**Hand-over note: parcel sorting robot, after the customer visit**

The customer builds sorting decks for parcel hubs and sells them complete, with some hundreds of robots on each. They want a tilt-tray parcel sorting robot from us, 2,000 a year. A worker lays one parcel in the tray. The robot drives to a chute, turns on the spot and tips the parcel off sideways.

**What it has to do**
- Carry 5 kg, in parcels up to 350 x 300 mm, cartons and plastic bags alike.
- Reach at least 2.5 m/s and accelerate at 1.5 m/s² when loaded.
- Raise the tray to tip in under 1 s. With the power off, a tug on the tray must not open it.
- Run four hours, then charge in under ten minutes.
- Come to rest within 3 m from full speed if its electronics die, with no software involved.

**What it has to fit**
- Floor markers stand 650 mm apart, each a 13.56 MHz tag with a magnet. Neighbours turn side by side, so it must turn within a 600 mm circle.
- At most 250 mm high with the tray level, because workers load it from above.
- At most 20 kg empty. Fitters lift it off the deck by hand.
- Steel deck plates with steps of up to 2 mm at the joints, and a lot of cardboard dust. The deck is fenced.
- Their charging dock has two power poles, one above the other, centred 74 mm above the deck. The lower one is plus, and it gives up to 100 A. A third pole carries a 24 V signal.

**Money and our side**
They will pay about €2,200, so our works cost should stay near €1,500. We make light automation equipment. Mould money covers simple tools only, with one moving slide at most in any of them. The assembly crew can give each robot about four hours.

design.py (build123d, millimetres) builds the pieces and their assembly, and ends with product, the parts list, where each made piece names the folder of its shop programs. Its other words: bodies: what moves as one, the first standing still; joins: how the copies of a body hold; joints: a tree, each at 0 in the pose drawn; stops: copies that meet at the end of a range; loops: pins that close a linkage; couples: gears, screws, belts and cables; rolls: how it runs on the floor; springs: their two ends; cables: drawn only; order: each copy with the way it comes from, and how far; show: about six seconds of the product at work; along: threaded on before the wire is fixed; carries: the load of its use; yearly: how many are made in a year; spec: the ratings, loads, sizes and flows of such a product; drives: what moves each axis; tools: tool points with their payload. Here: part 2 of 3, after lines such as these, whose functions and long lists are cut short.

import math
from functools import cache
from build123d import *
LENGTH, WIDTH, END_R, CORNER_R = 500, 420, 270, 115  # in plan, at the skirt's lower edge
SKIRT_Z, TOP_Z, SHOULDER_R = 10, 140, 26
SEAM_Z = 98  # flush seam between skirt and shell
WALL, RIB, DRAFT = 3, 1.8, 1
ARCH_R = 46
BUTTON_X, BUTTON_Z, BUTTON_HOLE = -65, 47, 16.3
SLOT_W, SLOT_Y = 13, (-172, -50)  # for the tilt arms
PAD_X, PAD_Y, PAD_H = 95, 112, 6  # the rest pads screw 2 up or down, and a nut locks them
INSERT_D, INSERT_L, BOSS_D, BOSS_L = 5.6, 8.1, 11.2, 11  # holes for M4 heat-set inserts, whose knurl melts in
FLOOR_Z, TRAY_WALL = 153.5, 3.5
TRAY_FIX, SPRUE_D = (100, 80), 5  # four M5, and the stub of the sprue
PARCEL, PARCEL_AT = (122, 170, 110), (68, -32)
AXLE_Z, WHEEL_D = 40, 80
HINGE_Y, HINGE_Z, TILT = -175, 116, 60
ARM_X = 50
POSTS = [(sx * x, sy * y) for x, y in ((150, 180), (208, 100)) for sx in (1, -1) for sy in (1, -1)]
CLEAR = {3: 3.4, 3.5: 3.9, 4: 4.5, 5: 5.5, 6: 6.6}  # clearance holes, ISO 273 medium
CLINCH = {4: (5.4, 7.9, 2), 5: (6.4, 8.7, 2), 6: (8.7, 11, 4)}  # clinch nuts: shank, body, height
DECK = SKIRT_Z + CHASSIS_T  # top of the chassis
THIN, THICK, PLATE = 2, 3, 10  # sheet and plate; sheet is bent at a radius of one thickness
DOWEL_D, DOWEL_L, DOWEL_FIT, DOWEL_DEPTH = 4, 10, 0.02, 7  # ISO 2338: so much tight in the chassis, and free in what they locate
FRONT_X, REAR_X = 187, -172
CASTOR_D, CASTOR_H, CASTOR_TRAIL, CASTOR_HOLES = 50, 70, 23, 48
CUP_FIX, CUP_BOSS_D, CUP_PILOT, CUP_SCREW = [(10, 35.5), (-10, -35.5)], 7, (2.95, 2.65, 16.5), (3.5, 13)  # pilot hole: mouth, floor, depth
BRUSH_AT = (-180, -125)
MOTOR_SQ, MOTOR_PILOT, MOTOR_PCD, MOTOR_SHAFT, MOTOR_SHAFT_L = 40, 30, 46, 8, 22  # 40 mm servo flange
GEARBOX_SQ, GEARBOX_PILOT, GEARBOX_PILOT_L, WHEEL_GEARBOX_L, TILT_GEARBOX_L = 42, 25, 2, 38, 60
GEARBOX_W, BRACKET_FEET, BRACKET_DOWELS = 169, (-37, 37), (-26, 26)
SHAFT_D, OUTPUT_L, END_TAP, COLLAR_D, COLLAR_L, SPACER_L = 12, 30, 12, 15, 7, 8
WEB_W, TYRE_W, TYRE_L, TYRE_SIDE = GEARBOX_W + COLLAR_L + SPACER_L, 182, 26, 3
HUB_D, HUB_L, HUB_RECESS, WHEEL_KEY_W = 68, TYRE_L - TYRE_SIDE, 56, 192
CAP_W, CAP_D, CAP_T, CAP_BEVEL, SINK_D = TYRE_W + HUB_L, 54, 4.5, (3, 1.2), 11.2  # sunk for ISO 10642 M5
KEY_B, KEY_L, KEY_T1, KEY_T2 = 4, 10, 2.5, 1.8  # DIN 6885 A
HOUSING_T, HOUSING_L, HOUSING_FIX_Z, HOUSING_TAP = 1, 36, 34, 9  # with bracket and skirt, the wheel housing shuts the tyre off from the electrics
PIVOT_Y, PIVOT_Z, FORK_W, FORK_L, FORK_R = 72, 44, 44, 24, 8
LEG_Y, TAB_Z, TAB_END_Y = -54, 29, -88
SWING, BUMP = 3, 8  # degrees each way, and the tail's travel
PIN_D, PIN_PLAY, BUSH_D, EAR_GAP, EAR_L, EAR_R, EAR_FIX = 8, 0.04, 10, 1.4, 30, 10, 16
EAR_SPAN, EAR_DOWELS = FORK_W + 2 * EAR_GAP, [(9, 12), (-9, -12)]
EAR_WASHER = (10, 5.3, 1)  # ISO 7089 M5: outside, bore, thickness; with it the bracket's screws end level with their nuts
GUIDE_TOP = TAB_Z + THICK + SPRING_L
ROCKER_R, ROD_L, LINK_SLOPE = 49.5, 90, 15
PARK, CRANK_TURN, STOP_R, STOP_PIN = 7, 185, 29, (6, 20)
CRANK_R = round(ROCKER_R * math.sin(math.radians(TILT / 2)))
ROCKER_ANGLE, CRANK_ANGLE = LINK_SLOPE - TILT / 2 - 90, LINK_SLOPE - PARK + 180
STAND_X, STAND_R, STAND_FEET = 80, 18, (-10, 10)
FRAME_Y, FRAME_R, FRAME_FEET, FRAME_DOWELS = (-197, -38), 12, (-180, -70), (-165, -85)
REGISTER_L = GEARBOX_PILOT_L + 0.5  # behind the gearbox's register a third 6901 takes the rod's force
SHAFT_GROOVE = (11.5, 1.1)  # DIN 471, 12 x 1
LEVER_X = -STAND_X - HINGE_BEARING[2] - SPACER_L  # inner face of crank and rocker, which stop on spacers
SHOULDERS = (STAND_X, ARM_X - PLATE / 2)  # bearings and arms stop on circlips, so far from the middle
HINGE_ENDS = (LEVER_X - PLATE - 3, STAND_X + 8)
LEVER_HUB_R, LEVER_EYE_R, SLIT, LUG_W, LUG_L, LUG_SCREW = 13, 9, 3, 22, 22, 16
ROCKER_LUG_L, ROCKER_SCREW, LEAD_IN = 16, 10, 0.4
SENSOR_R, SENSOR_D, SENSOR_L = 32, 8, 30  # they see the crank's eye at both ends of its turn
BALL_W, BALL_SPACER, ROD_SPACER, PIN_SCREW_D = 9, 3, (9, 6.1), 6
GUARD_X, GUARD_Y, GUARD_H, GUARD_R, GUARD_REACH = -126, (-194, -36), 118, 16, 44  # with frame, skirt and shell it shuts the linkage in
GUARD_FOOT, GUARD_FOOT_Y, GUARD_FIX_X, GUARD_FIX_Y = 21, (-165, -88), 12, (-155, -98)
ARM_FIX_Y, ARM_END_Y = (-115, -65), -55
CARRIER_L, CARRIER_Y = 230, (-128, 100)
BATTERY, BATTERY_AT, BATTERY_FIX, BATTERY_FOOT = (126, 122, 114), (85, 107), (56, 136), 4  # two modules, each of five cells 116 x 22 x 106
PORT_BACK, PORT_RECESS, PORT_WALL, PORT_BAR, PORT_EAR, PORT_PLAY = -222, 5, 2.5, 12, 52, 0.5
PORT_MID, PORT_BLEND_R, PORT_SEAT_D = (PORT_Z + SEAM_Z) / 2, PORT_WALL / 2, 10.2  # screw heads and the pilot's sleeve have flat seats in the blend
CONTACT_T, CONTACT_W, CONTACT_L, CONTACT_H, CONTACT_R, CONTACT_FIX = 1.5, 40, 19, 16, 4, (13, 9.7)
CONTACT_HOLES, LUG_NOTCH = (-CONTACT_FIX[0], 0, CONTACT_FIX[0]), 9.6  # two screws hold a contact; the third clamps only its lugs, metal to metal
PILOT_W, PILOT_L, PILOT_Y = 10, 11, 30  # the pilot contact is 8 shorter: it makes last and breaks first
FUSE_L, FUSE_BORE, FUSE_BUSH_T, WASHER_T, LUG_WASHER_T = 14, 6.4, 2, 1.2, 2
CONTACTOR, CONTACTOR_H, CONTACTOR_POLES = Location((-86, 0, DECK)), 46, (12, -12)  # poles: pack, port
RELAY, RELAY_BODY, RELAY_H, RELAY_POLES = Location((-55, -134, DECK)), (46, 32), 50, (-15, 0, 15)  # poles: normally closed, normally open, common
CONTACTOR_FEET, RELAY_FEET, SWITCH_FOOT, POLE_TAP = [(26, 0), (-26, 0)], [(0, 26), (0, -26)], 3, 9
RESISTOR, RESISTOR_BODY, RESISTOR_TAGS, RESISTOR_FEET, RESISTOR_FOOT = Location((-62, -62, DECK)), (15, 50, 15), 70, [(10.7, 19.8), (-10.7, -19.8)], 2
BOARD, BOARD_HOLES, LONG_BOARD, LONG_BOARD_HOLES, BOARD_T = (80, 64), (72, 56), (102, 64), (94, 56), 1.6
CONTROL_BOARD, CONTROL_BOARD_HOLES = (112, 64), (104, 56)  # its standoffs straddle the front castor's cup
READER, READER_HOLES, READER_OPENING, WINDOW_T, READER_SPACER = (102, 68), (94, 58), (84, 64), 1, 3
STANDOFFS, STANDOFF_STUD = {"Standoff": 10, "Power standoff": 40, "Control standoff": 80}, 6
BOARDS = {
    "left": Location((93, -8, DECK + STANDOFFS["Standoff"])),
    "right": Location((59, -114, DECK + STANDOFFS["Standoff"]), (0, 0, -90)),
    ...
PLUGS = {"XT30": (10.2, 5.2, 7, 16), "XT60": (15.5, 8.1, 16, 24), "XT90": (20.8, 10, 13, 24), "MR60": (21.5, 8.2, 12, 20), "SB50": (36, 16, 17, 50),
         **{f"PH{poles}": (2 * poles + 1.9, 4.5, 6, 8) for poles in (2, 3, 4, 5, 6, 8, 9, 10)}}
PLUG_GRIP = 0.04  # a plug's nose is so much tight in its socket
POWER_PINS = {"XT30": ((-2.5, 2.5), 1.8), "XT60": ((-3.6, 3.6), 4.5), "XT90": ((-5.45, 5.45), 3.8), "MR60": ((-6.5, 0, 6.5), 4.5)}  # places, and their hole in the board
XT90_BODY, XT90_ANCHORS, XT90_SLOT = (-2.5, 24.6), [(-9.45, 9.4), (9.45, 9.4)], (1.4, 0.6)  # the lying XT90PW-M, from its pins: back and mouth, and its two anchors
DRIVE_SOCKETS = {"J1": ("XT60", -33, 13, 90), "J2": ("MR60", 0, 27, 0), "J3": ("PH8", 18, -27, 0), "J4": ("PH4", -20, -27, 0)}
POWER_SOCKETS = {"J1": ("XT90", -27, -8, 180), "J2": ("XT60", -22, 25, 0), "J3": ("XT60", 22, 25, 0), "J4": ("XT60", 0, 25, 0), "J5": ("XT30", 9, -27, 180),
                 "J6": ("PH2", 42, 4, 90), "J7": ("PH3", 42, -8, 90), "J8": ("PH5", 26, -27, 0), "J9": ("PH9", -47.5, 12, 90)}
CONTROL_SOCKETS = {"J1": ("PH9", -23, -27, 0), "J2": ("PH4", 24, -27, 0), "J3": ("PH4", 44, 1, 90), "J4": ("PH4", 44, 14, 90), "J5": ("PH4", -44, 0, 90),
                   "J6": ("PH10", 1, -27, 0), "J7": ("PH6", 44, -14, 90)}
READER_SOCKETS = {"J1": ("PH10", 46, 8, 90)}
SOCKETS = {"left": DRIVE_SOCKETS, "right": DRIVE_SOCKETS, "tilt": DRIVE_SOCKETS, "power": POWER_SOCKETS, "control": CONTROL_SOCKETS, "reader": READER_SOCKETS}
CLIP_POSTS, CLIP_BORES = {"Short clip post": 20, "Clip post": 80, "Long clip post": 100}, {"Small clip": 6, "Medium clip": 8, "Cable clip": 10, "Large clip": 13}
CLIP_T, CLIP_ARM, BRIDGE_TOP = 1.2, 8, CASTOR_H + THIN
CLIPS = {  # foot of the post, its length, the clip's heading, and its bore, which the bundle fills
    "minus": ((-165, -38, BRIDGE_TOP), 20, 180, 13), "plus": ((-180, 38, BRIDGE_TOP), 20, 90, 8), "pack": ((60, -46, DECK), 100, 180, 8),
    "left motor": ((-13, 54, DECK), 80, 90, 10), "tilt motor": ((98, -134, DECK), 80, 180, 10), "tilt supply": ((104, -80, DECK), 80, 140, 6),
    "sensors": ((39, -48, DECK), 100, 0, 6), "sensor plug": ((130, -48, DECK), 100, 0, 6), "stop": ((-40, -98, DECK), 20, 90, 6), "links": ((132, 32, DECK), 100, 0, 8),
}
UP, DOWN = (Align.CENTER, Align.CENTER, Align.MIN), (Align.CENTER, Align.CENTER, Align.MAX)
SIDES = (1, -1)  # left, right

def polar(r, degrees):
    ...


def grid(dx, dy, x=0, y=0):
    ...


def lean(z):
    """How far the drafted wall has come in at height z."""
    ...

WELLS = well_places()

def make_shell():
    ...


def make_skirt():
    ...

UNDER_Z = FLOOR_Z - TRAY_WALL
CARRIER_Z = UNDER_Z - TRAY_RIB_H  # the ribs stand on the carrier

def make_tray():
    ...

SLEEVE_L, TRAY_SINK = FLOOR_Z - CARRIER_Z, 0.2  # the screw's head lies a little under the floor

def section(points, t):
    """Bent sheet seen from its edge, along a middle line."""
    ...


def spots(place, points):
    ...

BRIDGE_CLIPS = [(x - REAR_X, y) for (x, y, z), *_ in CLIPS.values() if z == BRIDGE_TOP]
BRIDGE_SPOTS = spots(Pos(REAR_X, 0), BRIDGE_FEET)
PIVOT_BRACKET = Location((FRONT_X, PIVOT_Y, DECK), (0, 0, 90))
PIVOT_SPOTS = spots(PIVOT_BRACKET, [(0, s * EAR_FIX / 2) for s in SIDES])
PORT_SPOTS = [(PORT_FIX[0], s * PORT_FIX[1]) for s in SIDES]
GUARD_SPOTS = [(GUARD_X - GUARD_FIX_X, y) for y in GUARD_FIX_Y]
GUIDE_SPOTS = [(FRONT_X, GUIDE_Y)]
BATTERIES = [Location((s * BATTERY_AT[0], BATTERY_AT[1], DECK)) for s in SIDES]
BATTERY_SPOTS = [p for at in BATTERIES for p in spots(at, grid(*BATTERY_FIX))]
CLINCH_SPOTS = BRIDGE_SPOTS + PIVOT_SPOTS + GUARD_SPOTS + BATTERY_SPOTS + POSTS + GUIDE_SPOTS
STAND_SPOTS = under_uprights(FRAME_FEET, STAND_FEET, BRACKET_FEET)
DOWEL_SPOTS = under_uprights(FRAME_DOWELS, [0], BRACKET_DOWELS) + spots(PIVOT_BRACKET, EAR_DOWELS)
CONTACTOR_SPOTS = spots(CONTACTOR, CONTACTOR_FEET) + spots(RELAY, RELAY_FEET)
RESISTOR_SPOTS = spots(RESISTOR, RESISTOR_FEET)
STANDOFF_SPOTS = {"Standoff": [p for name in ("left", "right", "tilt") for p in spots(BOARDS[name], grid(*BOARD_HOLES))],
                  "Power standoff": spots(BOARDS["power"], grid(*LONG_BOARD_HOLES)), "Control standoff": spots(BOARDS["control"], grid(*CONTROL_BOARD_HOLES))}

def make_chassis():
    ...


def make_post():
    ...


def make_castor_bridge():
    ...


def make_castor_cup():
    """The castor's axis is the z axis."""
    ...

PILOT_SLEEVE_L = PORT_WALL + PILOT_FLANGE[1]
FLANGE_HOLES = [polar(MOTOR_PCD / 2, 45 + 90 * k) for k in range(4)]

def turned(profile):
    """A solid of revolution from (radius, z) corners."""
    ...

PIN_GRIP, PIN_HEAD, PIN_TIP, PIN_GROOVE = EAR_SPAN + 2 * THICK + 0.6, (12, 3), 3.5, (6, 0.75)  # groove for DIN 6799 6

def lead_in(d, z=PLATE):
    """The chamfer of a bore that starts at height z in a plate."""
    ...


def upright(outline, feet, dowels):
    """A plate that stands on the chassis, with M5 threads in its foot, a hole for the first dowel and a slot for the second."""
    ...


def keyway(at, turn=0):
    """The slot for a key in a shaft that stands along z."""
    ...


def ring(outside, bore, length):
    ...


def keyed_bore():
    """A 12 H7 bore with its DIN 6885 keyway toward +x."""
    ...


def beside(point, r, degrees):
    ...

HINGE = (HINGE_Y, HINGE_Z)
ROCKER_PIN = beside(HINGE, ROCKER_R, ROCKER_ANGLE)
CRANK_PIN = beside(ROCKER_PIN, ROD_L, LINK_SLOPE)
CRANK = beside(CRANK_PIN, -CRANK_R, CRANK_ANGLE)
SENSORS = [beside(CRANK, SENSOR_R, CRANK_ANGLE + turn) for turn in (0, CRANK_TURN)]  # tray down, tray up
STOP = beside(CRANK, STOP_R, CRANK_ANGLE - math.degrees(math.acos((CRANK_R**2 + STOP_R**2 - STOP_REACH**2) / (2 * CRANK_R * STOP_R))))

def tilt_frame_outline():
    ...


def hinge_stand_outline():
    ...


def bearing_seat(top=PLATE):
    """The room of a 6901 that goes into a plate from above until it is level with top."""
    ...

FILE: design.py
def make_tilt_frame():
    with BuildPart() as frame:
        add(upright(tilt_frame_outline(), FRAME_FEET, FRAME_DOWELS))
        with Locations(HINGE):
            add(bearing_seat(), mode=Mode.SUBTRACT)
        with Locations(CRANK):
            with Locations((0, 0, PLATE)):
                Cylinder(GEARBOX_PILOT / 2, REGISTER_L, align=DOWN, mode=Mode.SUBTRACT)
            add(lead_in(GEARBOX_PILOT), mode=Mode.SUBTRACT)
            add(bearing_seat(PLATE - REGISTER_L), mode=Mode.SUBTRACT)
            with Locations(*FLANGE_HOLES):
                Cylinder(CLEAR[4] / 2, PLATE, align=UP, mode=Mode.SUBTRACT)
        with Locations(*SENSORS):
            Cylinder(SENSOR_D / 2, PLATE, align=UP, mode=Mode.SUBTRACT)  # M8 x 1
        with Locations(STOP):
            Cylinder((STOP_PIN[0] - DOWEL_FIT) / 2, PLATE, align=UP, mode=Mode.SUBTRACT)
    return frame.part


def make_hinge_stand():
    with BuildPart() as stand:
        add(upright(hinge_stand_outline(), STAND_FEET, [0]))
        with Locations((0, HINGE_Z)):
            add(bearing_seat(), mode=Mode.SUBTRACT)
    return stand.part


HINGE_KEYS = (ARM_X, -ARM_X, LEVER_X - PLATE / 2)


def make_hinge_shaft():
    """z is the robot's x."""
    r, (groove, slot), (start, end) = SHAFT_D / 2, SHAFT_GROOVE, HINGE_ENDS
    starts = sorted(z for x in SHOULDERS for z in (-x, x - slot))
    grooves = [p for z in starts for p in ((r, z), (groove / 2, z), (groove / 2, z + slot), (r, z + slot))]
    with BuildPart() as shaft:
        add(turned([(0, start), (r - 0.6, start), (r, start + 0.6), *grooves, (r, end - 0.6), (r - 0.6, end), (0, end)]))
        add([keyway(z) for z in HINGE_KEYS], mode=Mode.SUBTRACT)
    return shaft.part


def lever(outline, turn, screw, slit_l, pin=None):
    """A keyed lever that clamps its shaft: the slit runs out along turn, and an M4 screw crosses it from the left."""
    with BuildPart() as piece:
        extrude(outline - keyed_bore(), PLATE, dir=(0, 0, 1))
        add(lead_in(SHAFT_D), mode=Mode.SUBTRACT)
        with BuildSketch():
            with Locations(polar(slit_l / 2, turn)):
                SlotOverall(slit_l, SLIT, rotation=turn)
        extrude(amount=PLATE, mode=Mode.SUBTRACT)
        with Locations(Plane((*polar(screw, turn), PLATE / 2), z_dir=(*polar(1, turn + 90), 0))):
            Cylinder(CLEAR[4] / 2, LEVER_HUB_R + 1, align=UP, mode=Mode.SUBTRACT)
            Cylinder(2, LEVER_HUB_R + 1, align=DOWN, mode=Mode.SUBTRACT)
        if pin:
            with Locations(pin):
                Cylinder(PIN_SCREW_D / 2, PLATE, align=UP, mode=Mode.SUBTRACT)  # M6, for the screw that clamps the rod end's ball
    return piece.part


ARM_TOP, ARM_TAP = CARRIER_Z - THICK - HINGE_Z, 10


def arm_outline():
    end, lug = ARM_END_Y - HINGE_Y, LUG_W / 2
    with BuildSketch() as flat:
        Polygon((-lug, 0), (-lug, -LUG_L), (lug, -LUG_L), (lug, -12), (40, -12), (62, 6), (end, 10), (end, ARM_TOP), (50, ARM_TOP), (40, 4), (0, 4), align=None)
        fillet([v for v in flat.vertices() if v.X in (40, 62)], 8)
        fillet([v for v in flat.vertices() if v.X == end or v.Y == -LUG_L], 2)
        Circle(LEVER_HUB_R)
    return flat.sketch


def make_tilt_arm():
    with BuildPart() as arm:
        add(lever(arm_outline(), -90, LUG_SCREW, LUG_L + SLIT))
        with Locations(*[(y - HINGE_Y, ARM_TOP, PLATE / 2) for y in ARM_FIX_Y]):
            Cylinder(2.5, ARM_TAP, rotation=(90, 0, 0), align=UP, mode=Mode.SUBTRACT)
    return arm.part


def rocker_outline():
    with BuildSketch() as flat:
        with BuildLine():
            Polyline((ROCKER_R, LEVER_EYE_R), (0, LEVER_HUB_R), (-ROCKER_LUG_L, LEVER_HUB_R), (-ROCKER_LUG_L, -LEVER_HUB_R), (0, -LEVER_HUB_R), (ROCKER_R, -LEVER_EYE_R))
            ThreePointArc((ROCKER_R, -LEVER_EYE_R), (ROCKER_R + LEVER_EYE_R, 0), (ROCKER_R, LEVER_EYE_R))
        make_face()
        fillet(flat.vertices().group_by(Axis.X)[0], 2.5)
    return flat.sketch.rotate(Axis.Z, ROCKER_ANGLE)


def make_rocker():
    return lever(rocker_outline(), ROCKER_ANGLE + 180, ROCKER_SCREW, ROCKER_LUG_L + SLIT, polar(ROCKER_R, ROCKER_ANGLE))


def crank_outline():
    lug = LUG_W / 2
    with BuildSketch() as flat:
        Polygon((-LUG_L, -lug), (0, -lug), (CRANK_R, -LEVER_EYE_R), (CRANK_R, LEVER_EYE_R), (0, lug), (-LUG_L, lug), align=None)
        fillet(flat.vertices().group_by(Axis.X)[0], 2)
        Circle(LEVER_HUB_R)
        with Locations((CRANK_R, 0)):
            Circle(LEVER_EYE_R)
    return flat.sketch


def make_crank():
    return lever(crank_outline(), 180, LUG_SCREW, LUG_L + SLIT, (CRANK_R, 0))


GUARD_SILL = 3 * THIN  # the wall ends above the foot's bend


def make_crank_guard():
    """The wall's inner face lies on x = 0 and the foot on z = 0."""
    (back, front), middle = GUARD_Y, THIN / 2
    with BuildPart() as guard:
        extrude(Pos(0, 0, GUARD_SILL) * section([(-middle, back), (-middle, front + middle), (GUARD_REACH, front + middle)], THIN), GUARD_H - GUARD_SILL, dir=(0, 0, 1))
        fillet(guard.edges().filter_by(Axis.X).group_by(Axis.Y)[0].sort_by(Axis.Z)[-1], GUARD_R)
        foot = section([(-middle, GUARD_SILL), (-middle, middle), (-GUARD_FOOT, middle)], THIN)
        extrude(Plane.XZ.offset(-GUARD_FOOT_Y[0]) * foot, GUARD_FOOT_Y[1] - GUARD_FOOT_Y[0], dir=(0, 1, 0))
        with Locations(*[(-GUARD_FIX_X, y) for y in GUARD_FIX_Y]):
            Cylinder(CLEAR[5] / 2, THIN, align=UP, mode=Mode.SUBTRACT)
    return guard.part


CARRIER_SPOTS = [(s * ARM_X, y) for s in SIDES for y in ARM_FIX_Y]


def carrier_outline():
    near, far = CARRIER_Y
    with BuildSketch() as flat:
        with Locations((0, (near + far) / 2)):
            RectangleRounded(CARRIER_L, far - near, 12)
        with Locations((0, 0), (0, 70), (0, -78)):
            RectangleRounded(64, 36, 8, mode=Mode.SUBTRACT)
        with Locations(*[(s * 86, y) for s in SIDES for y in (0, 68, -68)]):
            RectangleRounded(30, 36, 8, mode=Mode.SUBTRACT)
        with Locations(*CARRIER_SPOTS):
            Circle(CLEAR[5] / 2, mode=Mode.SUBTRACT)
    return flat.sketch


def make_carrier():
    with BuildPart() as carrier:
        extrude(carrier_outline(), THICK, dir=(0, 0, 1))
        with Locations(*grid(*TRAY_FIX)):
            Cylinder(CLINCH[5][0] / 2, THICK, align=UP, mode=Mode.SUBTRACT)
    return carrier.part


# ======== Bare circuit boards ========

BOARD_HOLE, BOARD_CORNER = 3.2, 3


def bare_board(size, holes, sockets):
    with BuildPart() as board:
        with BuildSketch():
            RectangleRounded(*size, BOARD_CORNER)
            with Locations(*grid(*holes)):
                Circle(BOARD_HOLE / 2, mode=Mode.SUBTRACT)
            for kind, x, y, turn in sockets.values():
                if kind in POWER_PINS:
                    with Locations(*[beside((x, y), at, turn) for at in POWER_PINS[kind][0]]):
                        Circle(POWER_PINS[kind][1] / 2, mode=Mode.SUBTRACT)
                if kind == "XT90":
                    with Locations(*spots(Location((x, y), turn), XT90_ANCHORS)):
                        SlotOverall(*XT90_SLOT, rotation=turn + 90, mode=Mode.SUBTRACT)
        extrude(amount=BOARD_T)
    return board.part


def make_drive_board():
    return bare_board(BOARD, BOARD_HOLES, DRIVE_SOCKETS)


def make_power_board():
    return bare_board(LONG_BOARD, LONG_BOARD_HOLES, POWER_SOCKETS)


def make_control_board():
    return bare_board(CONTROL_BOARD, CONTROL_BOARD_HOLES, CONTROL_SOCKETS)


def make_reader_board():
    return bare_board(READER, READER_HOLES, READER_SOCKETS)


# ======== Bought parts ========

def screw(d, length, head, socket):
    """A socket screw: head is its (radius, z) corners from the shank up."""
    top = head[-1][1]
    with BuildPart() as piece:
        add(turned([(0, -length), (0.39 * d, -length), (d / 2, 0.11 * d - length), *head, (0, top)]))
        with BuildSketch(Plane.XY.offset(top)):
            RegularPolygon(socket / 2, 6, major_radius=False)
        extrude(amount=-0.4 * d, mode=Mode.SUBTRACT)
    return piece.part


@cache
def make_cap_screw(d, length):  # ISO 4762
    r = {3: 2.75, 4: 3.5, 5: 4.25, 6: 5}[d]
    return screw(d, length, [(d / 2, 0), (r, 0), (r, 0.9 * d), (0.9 * r, d)], {3: 2.5, 4: 3, 5: 4, 6: 5}[d])


@cache
def make_button_screw(d, length):  # ISO 7380
    r, k = {3: 2.85, 4: 3.8, 5: 4.75, 6: 5.25}[d], 0.55 * d
    return screw(d, length, [(d / 2, 0), (r, 0), (r, 0.15 * k), (0.86 * r, 0.5 * k), (0.66 * r, 0.82 * k), (0.46 * r, k)], {3: 2, 4: 2.5, 5: 3, 6: 4}[d])


@cache
def make_sunk_screw(d, length):  # ISO 10642
    return screw(d, length, [(d / 2, -0.62 * d), (1.12 * d, 0)], 3)


@cache
def make_flanged_screw(d, length):  # ISO 7380-2
    r, k = {4: 4.7, 5: 5.9}[d], 0.55 * d
    return screw(d, length, [(d / 2, 0), (r, 0), (r, 0.35 * k), (0.76 * r, 0.35 * k), (0.58 * r, 0.8 * k), (0.38 * r, k)], {4: 2.5, 5: 3}[d])


def make_tapping_screw(d, length):
    with BuildPart() as piece:
        add(turned([(0, -length), (0.1 * d, -length), (d / 2, 0.8 * d - length), (d / 2, 0), (0.94 * d, 0), (0.94 * d, 0.48 * d), (0.64 * d, 0.83 * d), (0, 0.83 * d)]))
        with Locations(Location((0, 0, 0.83 * d)), Location((0, 0, 0.83 * d), (0, 0, 90))):  # cross recess
            Box(d, 0.2 * d, 0.4 * d, align=DOWN, mode=Mode.SUBTRACT)
    return piece.part


def make_dowel(d, length):  # ISO 2338
    with BuildPart() as pin:
        Cylinder(d / 2, length, align=UP)
        chamfer(pin.edges().filter_by(GeomType.CIRCLE), d / 10)
    return pin.part


def make_nut(d, across, height):
    with BuildPart() as nut:
        with BuildSketch():
            RegularPolygon(across / 2, 6, major_radius=False)
            Circle(d / 2, mode=Mode.SUBTRACT)
        extrude(amount=height)
    return nut.part


def make_lock_nut():  # ISO 7040 M5
    with BuildPart() as nut:
        add(make_nut(5, 8, 4.7))
        add(turned([(2.5, 4.7), (3.75, 4.7), (3.2, 6.2), (2.5, 6.2)]))
    return nut.part


def make_clinch_nut(d):
    shank, body, height = CLINCH[d]
    return turned([(d / 2, -0.9), (shank / 2, -0.9), (shank / 2, 0), (body / 2, 0), (body / 2, height), (d / 2, height)])


def make_insert():
    return turned([(2, -INSERT_L), (INSERT_D / 2, -INSERT_L), (INSERT_D / 2, 0), (2, 0)])


def make_standoff(d, length, across):
    """Tapped above, with a stud below."""
    with BuildPart() as standoff:
        Cylinder(0.59 * across, length, align=UP)
        chamfer(standoff.edges().filter_by(GeomType.CIRCLE), 0.08 * across)
        with BuildSketch():
            RegularPolygon(across / 2, 6, major_radius=False, rotation=30)
        extrude(amount=length, mode=Mode.INTERSECT)
        add(turned([(0, 0), (0, -STANDOFF_STUD), (0.4 * d, -STANDOFF_STUD), (d / 2, 0.1 * d - STANDOFF_STUD), (d / 2, -d / 4), (0.39 * d, -d / 4), (0.39 * d, 0)]))
        with Locations((0, 0, length)):
            Cylinder(d / 2, 2 * d, align=DOWN, mode=Mode.SUBTRACT)
    return standoff.part


def make_bearing_inner(bore, outside, width, inner):
    return ring(inner, bore, width)


def make_bearing_outer(bore, outside, width, inner):
    r = outside / 2
    return turned([(inner / 2 + 0.1, 0.4), (r - 2.2, 0.4), (r - 2.2, 0), (r - 0.3, 0), (r, 0.3), (r, width - 0.3), (r - 0.3, width), (r - 2.2, width), (r - 2.2, width - 0.4), (inner / 2 + 0.1, width - 0.4)])


def make_circlip(outside, bore, gap, t):
    with BuildPart() as clip:
        add(ring(outside, bore, t))
        Box(gap, outside, 2 * t, align=(Align.CENTER, Align.MAX, Align.CENTER), mode=Mode.SUBTRACT)
    return clip.part


def make_key():
    with BuildPart() as key:
        with BuildSketch():
            SlotOverall(KEY_L, KEY_B)
        extrude(amount=KEY_B)
    return key.part


def make_bush():
    return turned([(PIN_D / 2, -4.5), (BUSH_D / 2 - 0.4, -4.5), (BUSH_D / 2, -3.7), (BUSH_D / 2, 0), (7.5, 0), (7.5, 1), (PIN_D / 2, 1)])


GLAND_H, GLAND_AT = 8, (-20, 9)  # the lead outlets: behind the flange, and ahead of the encoder's end


def make_motor_case(length):
    """The flange lies on z = 0, the lead outlets on the +x side."""
    with BuildPart() as case:
        with BuildSketch():
            RectangleRounded(MOTOR_SQ, MOTOR_SQ, 1.5)
        extrude(amount=-length)
        with BuildSketch(Plane.XY.offset(-5)):
            with Locations(*[polar(MOTOR_PCD / 2 + 3.5, 45 + 90 * k) for k in range(4)]):
                Circle(8)
        extrude(amount=-length, mode=Mode.SUBTRACT)
        with Locations((0, 0, 20 - length)):  # seam of the encoder cover
            Box(2 * MOTOR_SQ, 2 * MOTOR_SQ, 0.8, mode=Mode.SUBTRACT)
            Cylinder(MOTOR_SQ / 2 - 2, 0.8)
        Cylinder(MOTOR_PILOT / 2 - 0.01, 2.5, align=UP)
        with Locations(*[(MOTOR_SQ / 2, 0, z) for z in (GLAND_AT[0], GLAND_AT[1] - length)]):
            Box(GLAND_H, 16, 12, align=(Align.MIN, Align.CENTER, Align.CENTER))
        with Locations(*FLANGE_HOLES[::2]):
            Cylinder(CLEAR[4] / 2, 5, align=DOWN, mode=Mode.SUBTRACT)
        add(make_motor_rotor(length, 0.05), mode=Mode.SUBTRACT)
    return case.part


def make_motor_rotor(length, play=0.0):
    r, core, end = MOTOR_SHAFT / 2 + play, 9 + play, 6 - length - play
    return turned([(0, end), (r, end), (r, 26 - length - play), (core, 26 - length - play), (core, play - 9), (r, play - 9), (r, MOTOR_SHAFT_L), (0, MOTOR_SHAFT_L)])


def coupling(length):
    """The seat of the screw that clamps a gearbox's input on the motor's shaft."""
    return Location(Plane((3, 7.5, 7.5 - length), z_dir=(1, 0, 0)))


def make_gearbox_housing(length, shaft):
    """The output face lies on z = 0."""
    r = shaft / 2 + 0.05
    with BuildPart() as housing:
        with BuildSketch():
            RectangleRounded(GEARBOX_SQ, GEARBOX_SQ, 4)
        extrude(amount=-length)
        with Locations((0, 0, -length / 2)):  # the ring gear between the two flanges
            Box(2 * GEARBOX_SQ, 2 * GEARBOX_SQ, length - 24, mode=Mode.SUBTRACT)
            Cylinder(GEARBOX_SQ / 2 - 0.5, length - 24)
        Cylinder(GEARBOX_PILOT / 2 - 0.01, GEARBOX_PILOT_L, align=UP)
        add(turned([(0, -length), (MOTOR_PILOT / 2, -length), (MOTOR_PILOT / 2, 12 - length), (8.05, 12 - length), (8.05, -12.1), (15.05, -12.1), (15.05, -4.9),
                    (r, -4.9), (r, GEARBOX_PILOT_L), (0, GEARBOX_PILOT_L)]), mode=Mode.SUBTRACT)
        with Locations(coupling(length)):  # the coupling screw is reached through here
            Cylinder(3.2, GEARBOX_SQ, align=UP, mode=Mode.SUBTRACT)
        with Locations(*[(x, y, z) for x, y in FLANGE_HOLES for z in (0, 10 - length)]):
            Cylinder(2, 10, align=DOWN, mode=Mode.SUBTRACT)
    return housing.part


def make_gearbox_input(length):
    r, floor = MOTOR_SHAFT / 2, MOTOR_SHAFT_L + 1 - length
    with BuildPart() as sun:
        add(turned([(r, 3.5 - length), (12, 3.5 - length), (12, 11.5 - length), (8, 11.5 - length), (8, -12.5), (0, -12.5), (0, floor), (r, floor)]))
        with Locations((0, 0, floor)):
            Box(1, GEARBOX_SQ, length, align=(Align.CENTER, Align.MIN, Align.MAX), mode=Mode.SUBTRACT)
        with Locations(coupling(length)):
            Cylinder(2.9, 12, align=UP, mode=Mode.SUBTRACT)
            Cylinder(CLEAR[3] / 2, 3, align=DOWN, mode=Mode.SUBTRACT)
            Cylinder(1.5, 16, align=DOWN, mode=Mode.SUBTRACT)
    return sun.part


def planet_carrier(length, key_at):
    r = SHAFT_D / 2
    with BuildPart() as carrier:
        add(turned([(0, -12), (15, -12), (15, -5), (r, -5), (r, length - 0.5), (r - 0.5, length), (0, length)]))
        add(keyway(key_at), mode=Mode.SUBTRACT)
    return carrier.part


def make_wheel_gearbox_output():
    with BuildPart() as output:
        add(planet_carrier(OUTPUT_L, WHEEL_KEY_W - GEARBOX_W))
        with Locations((0, 0, COLLAR_L)):
            Cylinder(COLLAR_D / 2, COLLAR_L + 5, align=DOWN)
        with Locations((0, 0, OUTPUT_L)):
            Cylinder(2.5, END_TAP, align=DOWN, mode=Mode.SUBTRACT)
    return output.part


def make_tilt_gearbox_output():
    return planet_carrier(PLATE - LEVER_X - STAND_X + 0.6, PLATE / 2 - LEVER_X - STAND_X)


def make_castor_plate():
    with BuildPart() as plate:
        with BuildSketch():
            RectangleRounded(60, 60, 5)
            with Locations(*grid(CASTOR_HOLES, CASTOR_HOLES)):
                Circle(3.1, mode=Mode.SUBTRACT)
        extrude(amount=-2)
        add(turned([(0, -2), (14.4, -2), (18.4, -5.9), (4, -5.9), (4, -12.1), (5.8, -12.1), (3.6, -14), (0, -14)]))  # upper race and king pin
    return plate.part


CASTOR_AXLE = (-CASTOR_TRAIL, 0, CASTOR_D / 2 - CASTOR_H)


def make_castor_fork():
    with BuildPart() as fork:
        extrude(Plane.YZ * section([(-13.5, -CASTOR_H), (-13.5, -11), (13.5, -11), (13.5, -CASTOR_H)], 2), CASTOR_D, both=True)
        with BuildSketch(Plane.XZ):
            Polygon((20, -10), (-20, -10), (-CASTOR_TRAIL - 7.8, CASTOR_AXLE[2]), (-CASTOR_TRAIL + 5, CASTOR_AXLE[2] - 6), (20, -18), align=None)
            with Locations(CASTOR_AXLE[::2]):
                Circle(7.8)
        extrude(amount=CASTOR_D, both=True, mode=Mode.INTERSECT)
        with Locations((0, 0, -10)):  # lower race
            Cone(20, 18.4, 4, align=UP)
            Cylinder(4.1, 20, mode=Mode.SUBTRACT)
        with Locations(Location(CASTOR_AXLE, (90, 0, 0))):  # axle bolt
            Cylinder(3, 30)
            with Locations((0, 0, 16), (0, 0, -16)):
                Cylinder(5, 3)
    return fork.part


def make_castor_wheel():
    """The hub holds two ball bearings 626, 6 x 19 x 6, with a spacer outside each."""
    r = CASTOR_D / 2
    half = [(3.1, 12.3), (4.5, 12.3), (4.5, 9.5), (9.5, 9.5), (9.5, 10), (12, 10), (12, 4), (16.5, 4), (16.5, 9.4), (r - 3, 10), (r - 0.9, 9), (r, 6.8)]
    with BuildPart() as wheel:
        with Locations(Location(CASTOR_AXLE, (90, 0, 0))):
            add(turned([*half, *[(x, -z) for x, z in half[::-1]]]))
    return wheel.part


ROD_END_L, ROD_END_TAP, BALL_D, STUD_L, STUD_HEX = 30, 12, 12.7, 50, 10


def make_rod_end_body():
    """The bore runs along y, the shank down -z."""
    with BuildPart() as body:
        Cylinder(9, 6.75, rotation=(90, 0, 0))
        fillet(body.edges().filter_by(GeomType.CIRCLE), 1)
        with Locations((0, 0, -ROD_END_L)):
            Cylinder(5, ROD_END_L - 7.7, align=UP)
            add(make_nut(6, 11, 5))
            Cylinder(3, ROD_END_TAP, align=UP, mode=Mode.SUBTRACT)
        Sphere(BALL_D / 2 + 0.03, mode=Mode.SUBTRACT)
    return body.part


def make_rod_end_ball():
    with BuildPart() as ball:
        Sphere(BALL_D / 2)
        Box(BALL_D, BALL_W, BALL_D, mode=Mode.INTERSECT)
        Cylinder(3, BALL_W, rotation=(90, 0, 0), mode=Mode.SUBTRACT)
    return ball.part


def make_turnbuckle():
    """Right-hand thread above the hexagon, left-hand below: a spanner sets the rod's length."""
    end = STUD_L / 2
    with BuildPart() as stud:
        add(turned([(0, -end), (2.4, -end), (3, 0.6 - end), (3, end - 0.6), (2.4, end), (0, end)]))
        with BuildSketch():
            RegularPolygon(4, 6, major_radius=False)
        extrude(amount=STUD_HEX / 2, both=True)
    return stud.part


def make_sensor():
    """The sensing face lies on z = 0."""
    return turned([(0, 0), (SENSOR_D / 2 - 0.4, 0), (SENSOR_D / 2, 0.4), (SENSOR_D / 2, SENSOR_L - 3), (2.5, SENSOR_L), (0, SENSOR_L)])


def make_pad_stud():
    return turned([(0, 10), (1.6, 10), (2, 9.6), (2, 0), (6.5, 0), (6.5, -1.5), (0, -1.5)])


def make_pad_rubber():
    with BuildPart() as pad:
        Cone(6.8, 7.5, PAD_H, align=DOWN)
        fillet(pad.edges().group_by(Axis.Z)[0], 0.9)
        Cylinder(6.5, 1.5, align=DOWN, mode=Mode.SUBTRACT)
    return pad.part


def make_slot_brush():
    """It sticks to z = 0, with its bristles toward +x."""
    # The bristles reach the slot's middle and the arm bends them aside; they are drawn cut back to the arm
    with BuildPart() as brush:
        with BuildSketch(Plane.XZ):
            Polygon((0, 0), (-8, 0), (-8, -3), (0, -3), (0, -2), (3.2, -2), (3.2, -1), (0, -1), align=None)
        extrude(amount=(SLOT_Y[1] - SLOT_Y[0]) / 2, both=True)
    return brush.part


def make_earthing_brush():
    # The bristles trail on the deck; they are drawn just clear of it
    with BuildPart() as brush:
        Box(16, 30, 2, align=DOWN)
        Cylinder(CLEAR[4] / 2, 2, align=DOWN, mode=Mode.SUBTRACT)
        with Locations((-7, 0, 0)):
            Box(0.8, 28, SKIRT_Z - 0.1, align=DOWN)
    return brush.part


BUTTON_D, BUTTON_DEPTH, BUTTON_TRAVEL = 16, 19, 2


def make_button_body():
    r = BUTTON_D / 2
    with BuildPart() as body:
        add(turned([(0, -15), (r - 1, -15), (r - 1, -11), (r, -11), (r, 0), (9, 0), (9, 1.2), (8.2, 2), (6.1, 2), (6.1, -0.5 - BUTTON_TRAVEL), (0, -0.5 - BUTTON_TRAVEL)]))
        with Locations((2, 0, -15), (-2, 0, -15)):
            Box(0.5, 2.8, BUTTON_DEPTH - 15, align=DOWN)
    return body.part


def make_button_plunger():
    return turned([(0, -0.5), (6, -0.5), (6, 2), (5.7, 2.3), (0, 2.3)])


BATTERY_SOCKET, BATTERY_POLE = Location((0, -(BATTERY[1] + PLUGS["SB50"][1]) / 2, 33), (0, 0, 180)), 8
MONITOR_SOCKETS = [Location((s * BATTERY[0] / 2, y, 105), (0, s * 90, 90)) for s, y in zip(SIDES, (-17, 40))]  # CAN in and out


def make_battery():
    """Its fuse lies inside, and its poles in a shrouded socket that no finger or tool can bridge."""
    with BuildPart() as module:
        Box(*BATTERY, align=UP)
        fillet(module.edges().filter_by(Axis.Z) + module.edges().group_by(Axis.Z)[-1], 3)
        with Locations((0, 0, BATTERY[2] - 18)):  # seam of the lid
            Box(2 * BATTERY[0], 2 * BATTERY[1], 1, mode=Mode.SUBTRACT)
            Box(BATTERY[0] - 3, BATTERY[1] - 3, 1)
        with BuildSketch():
            with Locations(*[(s * BATTERY_FIX[0] / 2, 0) for s in SIDES]):
                SlotCenterToCenter(BATTERY_FIX[1], 14, rotation=90)
            with Locations(*grid(*BATTERY_FIX)):
                Circle(CLEAR[5] / 2, mode=Mode.SUBTRACT)
        extrude(amount=BATTERY_FOOT)
        with Locations(BATTERY_SOCKET):
            Box(*PLUGS["SB50"][:2], 31, align=DOWN)
        add([BATTERY_SOCKET * make_socket("SB50"), *[at * make_socket("PH4") for at in MONITOR_SOCKETS]])
    return module.part


def make_fuse():
    with BuildPart() as fuse:
        with BuildSketch():
            RectangleRounded(21, 21, 3)
            Circle(FUSE_BORE / 2, mode=Mode.SUBTRACT)
        extrude(amount=FUSE_L)
    return fuse.part


def power_switch(body, height, feet, poles):
    """A relay's case on two feet, with M5 poles on top and a barrier between each two."""
    with BuildPart() as switch:
        with BuildSketch():
            SlotCenterPoint((0, 0), feet[0], 14)
            with Locations(*feet):
                Circle(CLEAR[4] / 2, mode=Mode.SUBTRACT)
        extrude(amount=SWITCH_FOOT)
        extrude(body, height - 3, dir=(0, 0, 1))
        with Locations(*[((a + b) / 2, 0, height - 3) for a, b in zip(poles, poles[1:])]):
            Box(2, 30, 9, align=UP)
        with Locations(*[(x, 0, height) for x in poles]):
            Cylinder(5.5, 3, align=DOWN)
            Cylinder(2.5, POLE_TAP, align=DOWN, mode=Mode.SUBTRACT)
    return switch.part


def make_contactor():
    with BuildSketch() as body:
        Circle(19)
    return power_switch(body.sketch, CONTACTOR_H, CONTACTOR_FEET, CONTACTOR_POLES)


def make_drive_relay():
    with BuildSketch() as body:
        RectangleRounded(*RELAY_BODY, 3)
    return power_switch(body.sketch, RELAY_H, RELAY_FEET, RELAY_POLES)

def make_brake_resistor():
    width, length, height = RESISTOR_BODY
    with BuildPart() as resistor:
        Box(*RESISTOR_BODY, align=UP)
        with Locations(*[(x, 0, height) for x in (-4.5, -1.5, 1.5, 4.5)]):  # fins
            Box(1.5, length, 1.5, align=DOWN, mode=Mode.SUBTRACT)
        with Locations(*RESISTOR_FEET):
            Box(8, 10, RESISTOR_FOOT, align=UP)
            Cylinder(BOARD_HOLE / 2, RESISTOR_FOOT, align=UP, mode=Mode.SUBTRACT)
        with Locations((0, 0, height / 2)):
            Cylinder(1.2, RESISTOR_TAGS, rotation=(90, 0, 0))
    return resistor.part


# Hole, palm, its thickness, reach, tube
LUGS = {"Heavy lug": (6.4, 12, 2, 24, 7.5), "Upright lug": (6.4, 12, 2, 16, 7.5), "Power lug": (6.4, 10, 1.7, 18, 5.5), "Light lug": (6.4, 10, 1, 18, 4), "Sense lug": (5.3, 8, 0.8, 16, 3.2)}
UPRIGHT_H = 22


def lug_mouth(name):
    """Where the cable leaves a lug, along z."""
    *_, reach, tube = LUGS[name]
    return Pos(reach, 0, UPRIGHT_H) if name == "Upright lug" else Location((reach, 0, tube / 2 + 0.05), (0, 90, 0))


def make_lug(name):
    """The palm lies on z = 0 and points to +x; the tube goes straight on, or stands on it."""
    hole, palm, t, reach, tube = LUGS[name]
    bent = name == "Upright lug"
    with BuildPart() as lug:
        with BuildSketch():
            Circle(palm / 2)
            Rectangle(reach / 2 + 3, tube - 1, align=(Align.MIN, Align.CENTER))
            Circle(hole / 2, mode=Mode.SUBTRACT)
        extrude(amount=t)
        if bent:
            extrude(Plane.XZ * section([(palm / 2, t / 2), (reach, t / 2), (reach, UPRIGHT_H / 2)], t), (tube - 1) / 2, both=True)
        with Locations(lug_mouth(name)):
            Cylinder(tube / 2, UPRIGHT_H / 2 if bent else reach / 2 - 1, align=DOWN)
    return lug.part


def make_lug_washer():
    """It lifts the plus lead clear of the port bracket's edge."""
    return ring(12, 5.3, LUG_WASHER_T)


def make_pivot_bracket_washer():
    return ring(*EAR_WASHER)


def make_fuse_bush():
    """It keeps the screw from the lugs and from the fuse's upper face, so that the current must pass through the fuse."""
    return turned([(2.55, -6), (3.1, -6), (3.1, 0), (5.5, 0), (5.5, FUSE_BUSH_T), (2.55, FUSE_BUSH_T)])


def make_contact_washer():  # DIN 6796 M5, pressed flat
    return ring(11, 5.3, WASHER_T)


PLUG_WALL, PLUG_FLOOR = 0.6, 1.5


def plug_outline(kind, inset=0.0):
    """An XT connector is keyed by its chamfered minus end, the others by a rib."""
    length, width, *_ = PLUGS[kind]
    with BuildSketch() as outline:
        Rectangle(length, width)
        if kind[:2] == "XT":
            chamfer(outline.vertices().group_by(Axis.X)[0], width / 3)
        if inset:
            offset(amount=-inset, kind=Kind.INTERSECTION)
        if kind[:2] != "XT":
            Rectangle(2, width / 2, align=(Align.CENTER, Align.MIN))
    return outline.sketch


def mating(kind):
    """Where a socket's shroud stands on the board, with z toward the plug."""
    _, width, height, _ = PLUGS[kind]
    return Location((0, XT90_BODY[1] - height, width / 2), (-90, 0, 0)) if kind == "XT90" else Location()


def make_socket(kind):
    height = PLUGS[kind][2]
    with BuildPart() as shroud:
        extrude(plug_outline(kind), height, dir=(0, 0, 1))
        extrude(Pos(0, 0, PLUG_FLOOR) * plug_outline(kind, PLUG_WALL), height, dir=(0, 0, 1), mode=Mode.SUBTRACT)
        if kind == "XT90":
            extrude(plug_outline(kind), XT90_BODY[1] - XT90_BODY[0] - height, dir=(0, 0, -1))
    with BuildPart() as socket:
        add(mating(kind) * shroud.part)
        if kind in POWER_PINS:
            with Locations(*[(x, 0) for x in POWER_PINS[kind][0]]):
                Cylinder(POWER_PINS[kind][1] / 2 - 0.1, 3, align=DOWN)
        if kind == "XT90":
            with Locations(*XT90_ANCHORS):
                Box(XT90_SLOT[1] - 0.2, XT90_SLOT[0] - 0.4, 3, align=DOWN)
    return socket.part


def make_plug(kind):
    *_, height, mated = PLUGS[kind]
    with BuildPart() as plug:
        extrude(Pos(0, 0, PLUG_FLOOR) * plug_outline(kind, PLUG_WALL - PLUG_GRIP / 2), height - PLUG_FLOOR, dir=(0, 0, 1))
        extrude(Pos(0, 0, height) * plug_outline(kind), mated - height, dir=(0, 0, 1))
    return plug.part


def make_reader_spacer():
    return ring(6, BOARD_HOLE, READER_SPACER)


def clip_eye(bore):
    """The middle of a clip's loop, in y and z."""
    return -CLIP_ARM - bore / 2, CLIP_T + bore / 2


def make_cable_clip(bore):
    """The screw passes through the origin; the loop lies toward -y, with its axis along x."""
    y, z = clip_eye(bore)
    with BuildPart() as clip:
        with BuildSketch(Plane.YZ):
            with Locations((y, 0)):
                Rectangle(5 - y, 2 * CLIP_T, align=(Align.MIN, Align.MIN))
            with Locations((y, z)):
                Circle(bore / 2 + CLIP_T)
                Circle(bore / 2, mode=Mode.SUBTRACT)
        extrude(amount=5, both=True)
        Cylinder(2.2, 2 * CLIP_T, align=UP, mode=Mode.SUBTRACT)
    return clip.part


def make_parcel():
    with BuildPart() as parcel:
        Box(*PARCEL, align=UP)
        fillet(parcel.edges(), 2)
    return parcel.part


# ======== Where each copy stands; pairs are left, then right ========

X, Y, Z = Vector(1, 0, 0), Vector(0, 1, 0), Vector(0, 0, 1)


def facing(point, way, x_dir=None):
    return Plane(origin=point, x_dir=x_dir, z_dir=way).location


def on_top(points, z):
    return [Location((x, y, z)) for x, y in points]


def from_below(points, z=SKIRT_Z):
    return [facing((x, y, z), -Z) for x, y in points]


def axle(w):
    """On each axle at this distance from the middle, with z pointing out and x up."""
    return [facing((0, s * w, AXLE_Z), Y * s, Z) for s in SIDES]


def flank(w):
    """On the floor at this distance from the middle, with z pointing in and y up."""
    return [facing((0, s * w, 0), Y * -s, X * s) for s in SIDES]


def across(x, point=(0, 0), turn=0, way=1):
    """In a plane across the robot, with z along the robot's x, and x turned up from the robot's y."""
    return facing((x, *point), X * way, (0, *polar(1, turn)))


def each(places, *offsets):
    return [at * offset for at in places for offset in offsets]


KEY_SEAT = Location(Plane((SHAFT_D / 2 - KEY_T1, 0, 0), Z, X))
FLIP = Rot(180, 0, 0)
MOTOR_SCREWS = [Pos(x, y, -5) * FLIP for x, y in FLANGE_HOLES[::2]]
ROD_X = LEVER_X - PLATE - BALL_SPACER - BALL_W / 2
ROD_WAY = Vector(0, *polar(1, LINK_SLOPE))
PINS = (CRANK_PIN, ROCKER_PIN)
ROD_ENDS = [facing((ROD_X, *p), ROD_WAY * s, X.cross(ROD_WAY)) for p, s in zip(PINS, SIDES)]
PAD_SPOTS = [(s * PAD_X, PAD_Y) for s in SIDES]
PADS = from_below(PAD_SPOTS, UNDER_Z - PAD_H)
PIVOT = across(FRONT_X, (PIVOT_Y, PIVOT_Z), 180)
CONTACT_SPOTS, LUG_SPOTS = ([(-s * y, PORT_MID + s * (PORT_BAR / 2 + CONTACT_FIX[1])) for s in SIDES for y in holes] for holes in (CONTACT_HOLES[:2], CONTACT_HOLES[2:]))
PILOT_SPOT = (PILOT_Y, LUG_SPOTS[0][1])
POLES = [*[CONTACTOR * Pos(x, 0, CONTACTOR_H) for x in CONTACTOR_POLES], *[RELAY * Pos(x, 0, RELAY_H) for x in RELAY_POLES],
         *[across(PORT_BACK + CONTACT_T, p) for p in (*LUG_SPOTS, PILOT_SPOT)]]
TERMINALS = {  # what lies on each pole, from the bottom up, and its heading; a spring washer tops it
    # The unfused lug lies flat under the fuse: however the fused lugs turn, they pass 8 above its tube
    "pack": {"Heavy lug": 0, "Drive fuse": 0, "Power lug": -70, "Light lug": -25, "Fuse bush": 0}, "port": {"Upright lug": 180},
    "brake": {"Light lug": 90}, "feed": {"Power lug": 90}, "bus": {"Power lug": 90},
    "minus": {"Upright lug": 130, "Power lug": 200}, "plus": {"Lug washer": 0, "Heavy lug": 0}, "pilot": {"Sense lug": 120},
}
LAYERS = {"Drive fuse": FUSE_L, "Fuse bush": FUSE_BUSH_T, "Lug washer": LUG_WASHER_T, "Contact washer": WASHER_T, **{name: lug[2] for name, lug in LUGS.items()}}


def stacked():
    for seat, (terminal, layers) in zip(POLES, TERMINALS.items()):
        for name, heading in {**layers, "Contact washer": 0}.items():
            yield (terminal, name), seat * Rot(0, 0, heading)
            seat = seat * Pos(0, 0, LAYERS[name])


STACKED = dict(stacked())
ON_WASHERS = [STACKED[terminal, "Contact washer"] * Pos(0, 0, WASHER_T) for terminal in TERMINALS]
ROD_NUTS = [facing(Vector(ROD_X, *p) - ROD_WAY * s * ROD_END_L, ROD_WAY * -s, X.cross(ROD_WAY)) for p, s in zip(PINS, SIDES)]
CASTORS = on_top([(FRONT_X, 0), (REAR_X, 0)], CASTOR_H)
BUTTON = facing((BUTTON_X, lean(BUTTON_Z) - WIDTH / 2, BUTTON_Z), (0, *polar(1, 180 - DRAFT)), X)
WHEEL_MOTORS = axle(GEARBOX_W - WHEEL_GEARBOX_L)
TILT_GEARBOX, TILT_MOTOR = across(-STAND_X, CRANK, way=-1), across(TILT_GEARBOX_L - STAND_X, CRANK, 180, -1)
ARMS = [across(s * ARM_X - PLATE / 2, HINGE) for s in SIDES]
ROCKER_AT, CRANK_AT = across(LEVER_X - PLATE, HINGE), across(LEVER_X - PLATE, CRANK, CRANK_ANGLE)
CRANK_BEARING = TILT_GEARBOX * Pos(0, 0, REGISTER_L)
HINGE_BEARINGS = [across(s * STAND_X, HINGE, way=s) for s in SIDES]
ON_BOARDS = [(board, ref, kind, BOARDS[board] * Location((x, y, BOARD_T), (0, 0, turn))) for board, sockets in SOCKETS.items() for ref, (kind, x, y, turn) in sockets.items()]
BOARD_PLUGS = [kind for kind in PLUGS if kind != "SB50"]
BATTERY_PLUGS, MONITOR_PLUGS = each(BATTERIES, BATTERY_SOCKET), each(BATTERIES, *MONITOR_SOCKETS)[:-1]
ON_POSTS = {name: Location((x, y, z + length), (0, 0, heading)) for name, ((x, y, z), length, heading, _) in CLIPS.items()}


def clamp_screw(place, turn, at, seat):
    return place * facing((*beside(polar(at, turn), seat, turn + 90), PLATE / 2), (*polar(1, turn + 90), 0))


AT = {
    "Chassis": [Location((0, 0, SKIRT_Z))],
    "Chassis nut": from_below(CLINCH_SPOTS),
    "Post": on_top(POSTS, DECK),
    "Dowel": on_top(DOWEL_SPOTS, SKIRT_Z),
    "Earthing brush": on_top([BRUSH_AT], SKIRT_Z),
    "Brush screw": from_below([BRUSH_AT], SKIRT_Z - 2),
    "Castor bridge": [Location((REAR_X, 0, DECK))],
    "Castor arm": [Location((FRONT_X, 0, 0))],
    "Castor nut": [at * nut for at, t in zip(CASTORS, (THICK, THIN)) for nut in on_top(grid(CASTOR_HOLES, CASTOR_HOLES), t)],
    "Standoff nut": each(CASTORS[1:], *from_below(BRIDGE_CLIPS, 0)),
    "Castor screw": each(CASTORS, *from_below(grid(CASTOR_HOLES, CASTOR_HOLES), -2)),
    "Castor cup": each(CASTORS, Pos(0, 0, -CASTOR_H)),
    "Cup screw": [at * screw_ for at, t in zip(CASTORS, (THICK, THIN)) for screw_ in on_top(CUP_FIX, t)],
    "Castor plate": CASTORS, "Castor fork": CASTORS, "Castor wheel": CASTORS,
    "Bridge screw": on_top(BRIDGE_SPOTS, DECK + THIN),
    "Pivot bracket": [PIVOT_BRACKET],
    "Pivot bracket washer": on_top(PIVOT_SPOTS, DECK + THICK),
    "Pivot bracket screw": on_top(PIVOT_SPOTS, DECK + THICK + EAR_WASHER[2]),
    "Pivot pin": [PIVOT * Pos(0, 0, EAR_SPAN / 2 + THICK)],
    "Pivot clip": [PIVOT * Pos(0, 0, EAR_SPAN / 2 + THICK - PIN_GRIP - 0.02) * FLIP],
    "Pivot bush": each([PIVOT, PIVOT * FLIP], Pos(0, 0, FORK_W / 2)),
    "Guide post": on_top(GUIDE_SPOTS, DECK),
    "Droop buffer": on_top(GUIDE_SPOTS, DECK),
    "Bump buffer": on_top(GUIDE_SPOTS, TAB_Z + THICK + BUMP),
    "Spring": on_top(GUIDE_SPOTS, TAB_Z + THICK),
    "Spring cap": on_top(GUIDE_SPOTS, GUIDE_TOP),
    "Spring cap screw": on_top(GUIDE_SPOTS, GUIDE_TOP + 2.5),
    "Wheel motor": WHEEL_MOTORS, "Wheel motor rotor": WHEEL_MOTORS,
    "Motor screw": each([*WHEEL_MOTORS, TILT_MOTOR], *MOTOR_SCREWS),
    "Wheel gearbox": axle(GEARBOX_W), "Wheel gearbox input": axle(GEARBOX_W), "Wheel gearbox output": axle(GEARBOX_W),
    "Coupling screw": [*each(axle(GEARBOX_W), coupling(WHEEL_GEARBOX_L)), TILT_GEARBOX * coupling(TILT_GEARBOX_L)],
    "Drive bracket": flank(GEARBOX_W + PLATE),
    "Wheel housing": flank(GEARBOX_W + HOUSING_L),
    "Housing screw": [across(k * (ARCH_R + HOUSING_T), (s * (GEARBOX_W + PLATE / 2), HOUSING_FIX_Z), way=k) for s in SIDES for k in SIDES],
    "Inner spacer": [*axle(GEARBOX_W + COLLAR_L), across(LEVER_X, HINGE)],
    "Key": each([*axle(WHEEL_KEY_W), *[across(x, HINGE) for x in HINGE_KEYS], CRANK_AT * Pos(0, 0, PLATE / 2)], KEY_SEAT),
    "Wheel hub": axle(TYRE_W), "Tyre": axle(TYRE_W),
    "Hub cap": axle(CAP_W),
    "Hub screw": axle(CAP_W + CAP_T),
    "Tilt frame": [across(-STAND_X - PLATE)],
    "Hinge stand": [across(STAND_X + PLATE, (HINGE_Y, 0), 180, -1)],
    "Stand screw": from_below(STAND_SPOTS),
    "Hinge bearing inner": HINGE_BEARINGS, "Hinge bearing outer": HINGE_BEARINGS,
    "Hinge shaft": [across(0, HINGE)],
    "Shaft circlip": [across(s * x, HINGE, way=-s) for x in SHOULDERS for s in SIDES],
    "Crank bearing inner": [CRANK_BEARING], "Crank bearing outer": [CRANK_BEARING],
    "Crank spacer": [across(LEVER_X, CRANK)],
    "Stop pin": [across(-STAND_X, STOP, way=-1)],
    "Tilt arm": ARMS, "Rocker": [ROCKER_AT], "Crank": [CRANK_AT],
    "Clamp screw": [*[clamp_screw(at, 90, -LUG_SCREW, LUG_W / 2) for at in ARMS], clamp_screw(ROCKER_AT, ROCKER_ANGLE + 180, ROCKER_SCREW, LEVER_HUB_R), clamp_screw(CRANK_AT, 180, LUG_SCREW, LUG_W / 2)],
    "Tilt gearbox": [TILT_GEARBOX], "Tilt gearbox input": [TILT_GEARBOX], "Tilt gearbox output": [across(-STAND_X, CRANK, CRANK_ANGLE, -1)],
    "Tilt motor": [TILT_MOTOR], "Tilt motor rotor": [TILT_MOTOR],
    "Gearbox screw": each([*axle(GEARBOX_W), TILT_GEARBOX], *on_top(FLANGE_HOLES, PLATE)),
    "Rod end": ROD_ENDS[:1], "Rod end ball": ROD_ENDS[:1], "Rod nut": ROD_NUTS[:1],
    "Reverse rod end": ROD_ENDS[1:], "Reverse rod end ball": ROD_ENDS[1:], "Reverse rod nut": ROD_NUTS[1:],
    "Rod spacer": [across(LEVER_X - PLATE, p, way=-1) for p in PINS],
    "Pin screw": [across(ROD_X - BALL_W / 2, p, way=-1) for p in PINS],
    "Rod": [facing(Vector(ROD_X, *ROCKER_PIN) + ROD_WAY * (ROD_L / 2), ROD_WAY, X.cross(ROD_WAY))],
    "Crank guard": [Location((GUARD_X, 0, DECK))],
    "Guard screw": on_top(GUARD_SPOTS, DECK + THIN),
    "Tray sensor": [across(LEVER_X + 1, p) for p in SENSORS],
    "Sensor nut": [across(-STAND_X, p, 90) for p in SENSORS],
    "Carrier": [Location((0, 0, CARRIER_Z - THICK))],
    "Carrier nut": from_below(grid(*TRAY_FIX), CARRIER_Z - THICK),
    "Carrier screw": on_top(CARRIER_SPOTS, CARRIER_Z),
    "Tray": [Location()],
    "Tray sleeve": on_top(grid(*TRAY_FIX), CARRIER_Z),
    "Tray screw": on_top(grid(*TRAY_FIX), FLOOR_Z - TRAY_SINK),
    "Battery": BATTERIES, "Battery plug": BATTERY_PLUGS, "Monitor plug": MONITOR_PLUGS,
    "Battery screw": on_top(BATTERY_SPOTS, DECK + BATTERY_FOOT),
    "Contactor": [CONTACTOR], "Drive relay": [RELAY], "Brake resistor": [RESISTOR],
    "Contactor screw": on_top(CONTACTOR_SPOTS, DECK + SWITCH_FOOT),
    "Resistor screw": on_top(RESISTOR_SPOTS, DECK + RESISTOR_FOOT),
    **{name: [at for (_, layer), at in STACKED.items() if layer == name] for name in LAYERS},
    "Drive fuse screw": ON_WASHERS[:1], "Pole screw": ON_WASHERS[1:5],
    "Port bracket": [Location((PORT_BACK, 0, DECK))],
    "Port nut": [across(PORT_BACK + THIN, (s * PORT_EAR, PORT_MID)) for s in SIDES],
    "Port bracket screw": on_top(PORT_SPOTS, DECK + THIN),
    "Port block": [across(PORT_BACK, (0, PORT_MID), way=-1)],
    "Port screw": [across(PORT_BACK - PORT_WALL, (s * PORT_EAR, PORT_MID), way=-1) for s in SIDES],
    "Charging contact": [facing((PORT_BACK, 0, PORT_MID + s * PORT_BAR / 2), Z * s, X) for s in SIDES],
    "Pilot contact": [Location((PORT_BACK, PILOT_Y, PORT_MID + PORT_BAR / 2))],
    "Pilot sleeve": [across(PORT_BACK, PILOT_SPOT, way=-1)],
    "Contact screw": [across(PORT_BACK - PORT_WALL, p, way=-1) for p in CONTACT_SPOTS],
    "Lug screw": [*[across(PORT_BACK, p, way=-1) for p in LUG_SPOTS], across(PORT_BACK - PILOT_SLEEVE_L, PILOT_SPOT, way=-1)],
    "Contact nut": [*[across(PORT_BACK + CONTACT_T, p) for p in CONTACT_SPOTS], *ON_WASHERS[5:]],
    "Drive board": [BOARDS[name] for name in ("left", "right", "tilt")],
    "Power board": [BOARDS["power"]], "Control board": [BOARDS["control"]], "Reader board": [BOARDS["reader"]],
    **{name: on_top(points, DECK) for name, points in STANDOFF_SPOTS.items()},
    "Board screw": [at for name, points in STANDOFF_SPOTS.items() for at in on_top(points, DECK + STANDOFFS[name] + BOARD_T)],
    "Reader window": [Location((0, 0, DECK))],
    "Reader spacer": on_top(grid(*READER_HOLES), DECK + WINDOW_T),
    "Reader screw": each([BOARDS["reader"]], *on_top(grid(*READER_HOLES), BOARD_T)),
    **{f"{kind} socket": [at for _, _, k, at in ON_BOARDS if k == kind] for kind in BOARD_PLUGS},
    **{f"{kind} plug": [at * mating(kind) for _, _, k, at in ON_BOARDS if k == kind] for kind in BOARD_PLUGS},
    **{name: [Location(foot) for foot, length, *_ in CLIPS.values() if length == size] for name, size in CLIP_POSTS.items()},
    **{name: [at for clip, at in ON_POSTS.items() if CLIPS[clip][3] == bore] for name, bore in CLIP_BORES.items()},
    "Clip screw": each(ON_POSTS.values(), Pos(0, 0, 2 * CLIP_T)),
    "Skirt": [Location()], "Shell": [Location()],
    "Skirt screw": on_top(POSTS, SEAM_Z),
    "Insert": [*each(WELLS, Pos(0, 0, SEAM_Z)), *on_top(PAD_SPOTS, TOP_Z)],
    "Shell screw": each(WELLS, Pos(0, 0, SEAM_Z + WALL)),
    "Rest pad stud": PADS, "Rest pad": PADS, "Pad nut": on_top(PAD_SPOTS, TOP_Z),
    "Slot brush": [facing((s * ARM_X - k * (SLOT_W / 2 + 2), sum(SLOT_Y) / 2, TOP_Z - WALL), Z, X * k) for s in SIDES for k in SIDES],
    "Button": [BUTTON], "Button plunger": [BUTTON], "Button nut": [BUTTON * Pos(0, 0, -WALL) * FLIP],
    "Parcel": on_top([PARCEL_AT], FLOOR_Z),
}


def placed(name, piece):
    return [at * piece for at in AT[name]]


if __name__ == "__main__":
    assembly = Compound(children=[
        *placed("Chassis", make_chassis()),  # Chassis
        *placed("Skirt", make_skirt()),  # Skirt
        *placed("Shell", make_shell()),  # Shell
        *placed("Tray", make_tray()),  # Tray
        *placed("Chassis nut", make_clinch_nut(5)),  # Chassis nut
        *placed("Post", make_post()),  # Post
        *placed("Dowel", make_dowel(DOWEL_D, DOWEL_L)),  # Dowel
        *placed("Earthing brush", make_earthing_brush()),  # Earthing brush
        *placed("Brush screw", make_button_screw(4, 6)),  # Brush screw
        *placed("Castor bridge", make_castor_bridge()),  # Castor bridge
        *placed("Castor nut", make_clinch_nut(6)),  # Castor nut
        *placed("Standoff nut", make_clinch_nut(4)),  # Standoff nut
        *placed("Castor cup", make_castor_cup()),  # Castor cup
        *placed("Cup screw", make_tapping_screw(*CUP_SCREW)),  # Cup screw
        *placed("Castor screw", make_button_screw(6, 10)),  # Castor screw
        *placed("Castor plate", make_castor_plate()),  # Castor plate
        *placed("Castor fork", make_castor_fork()),  # Castor fork
        *placed("Castor wheel", make_castor_wheel()),  # Castor wheel
        *placed("Bridge screw", make_button_screw(5, 8)),  # Bridge screw
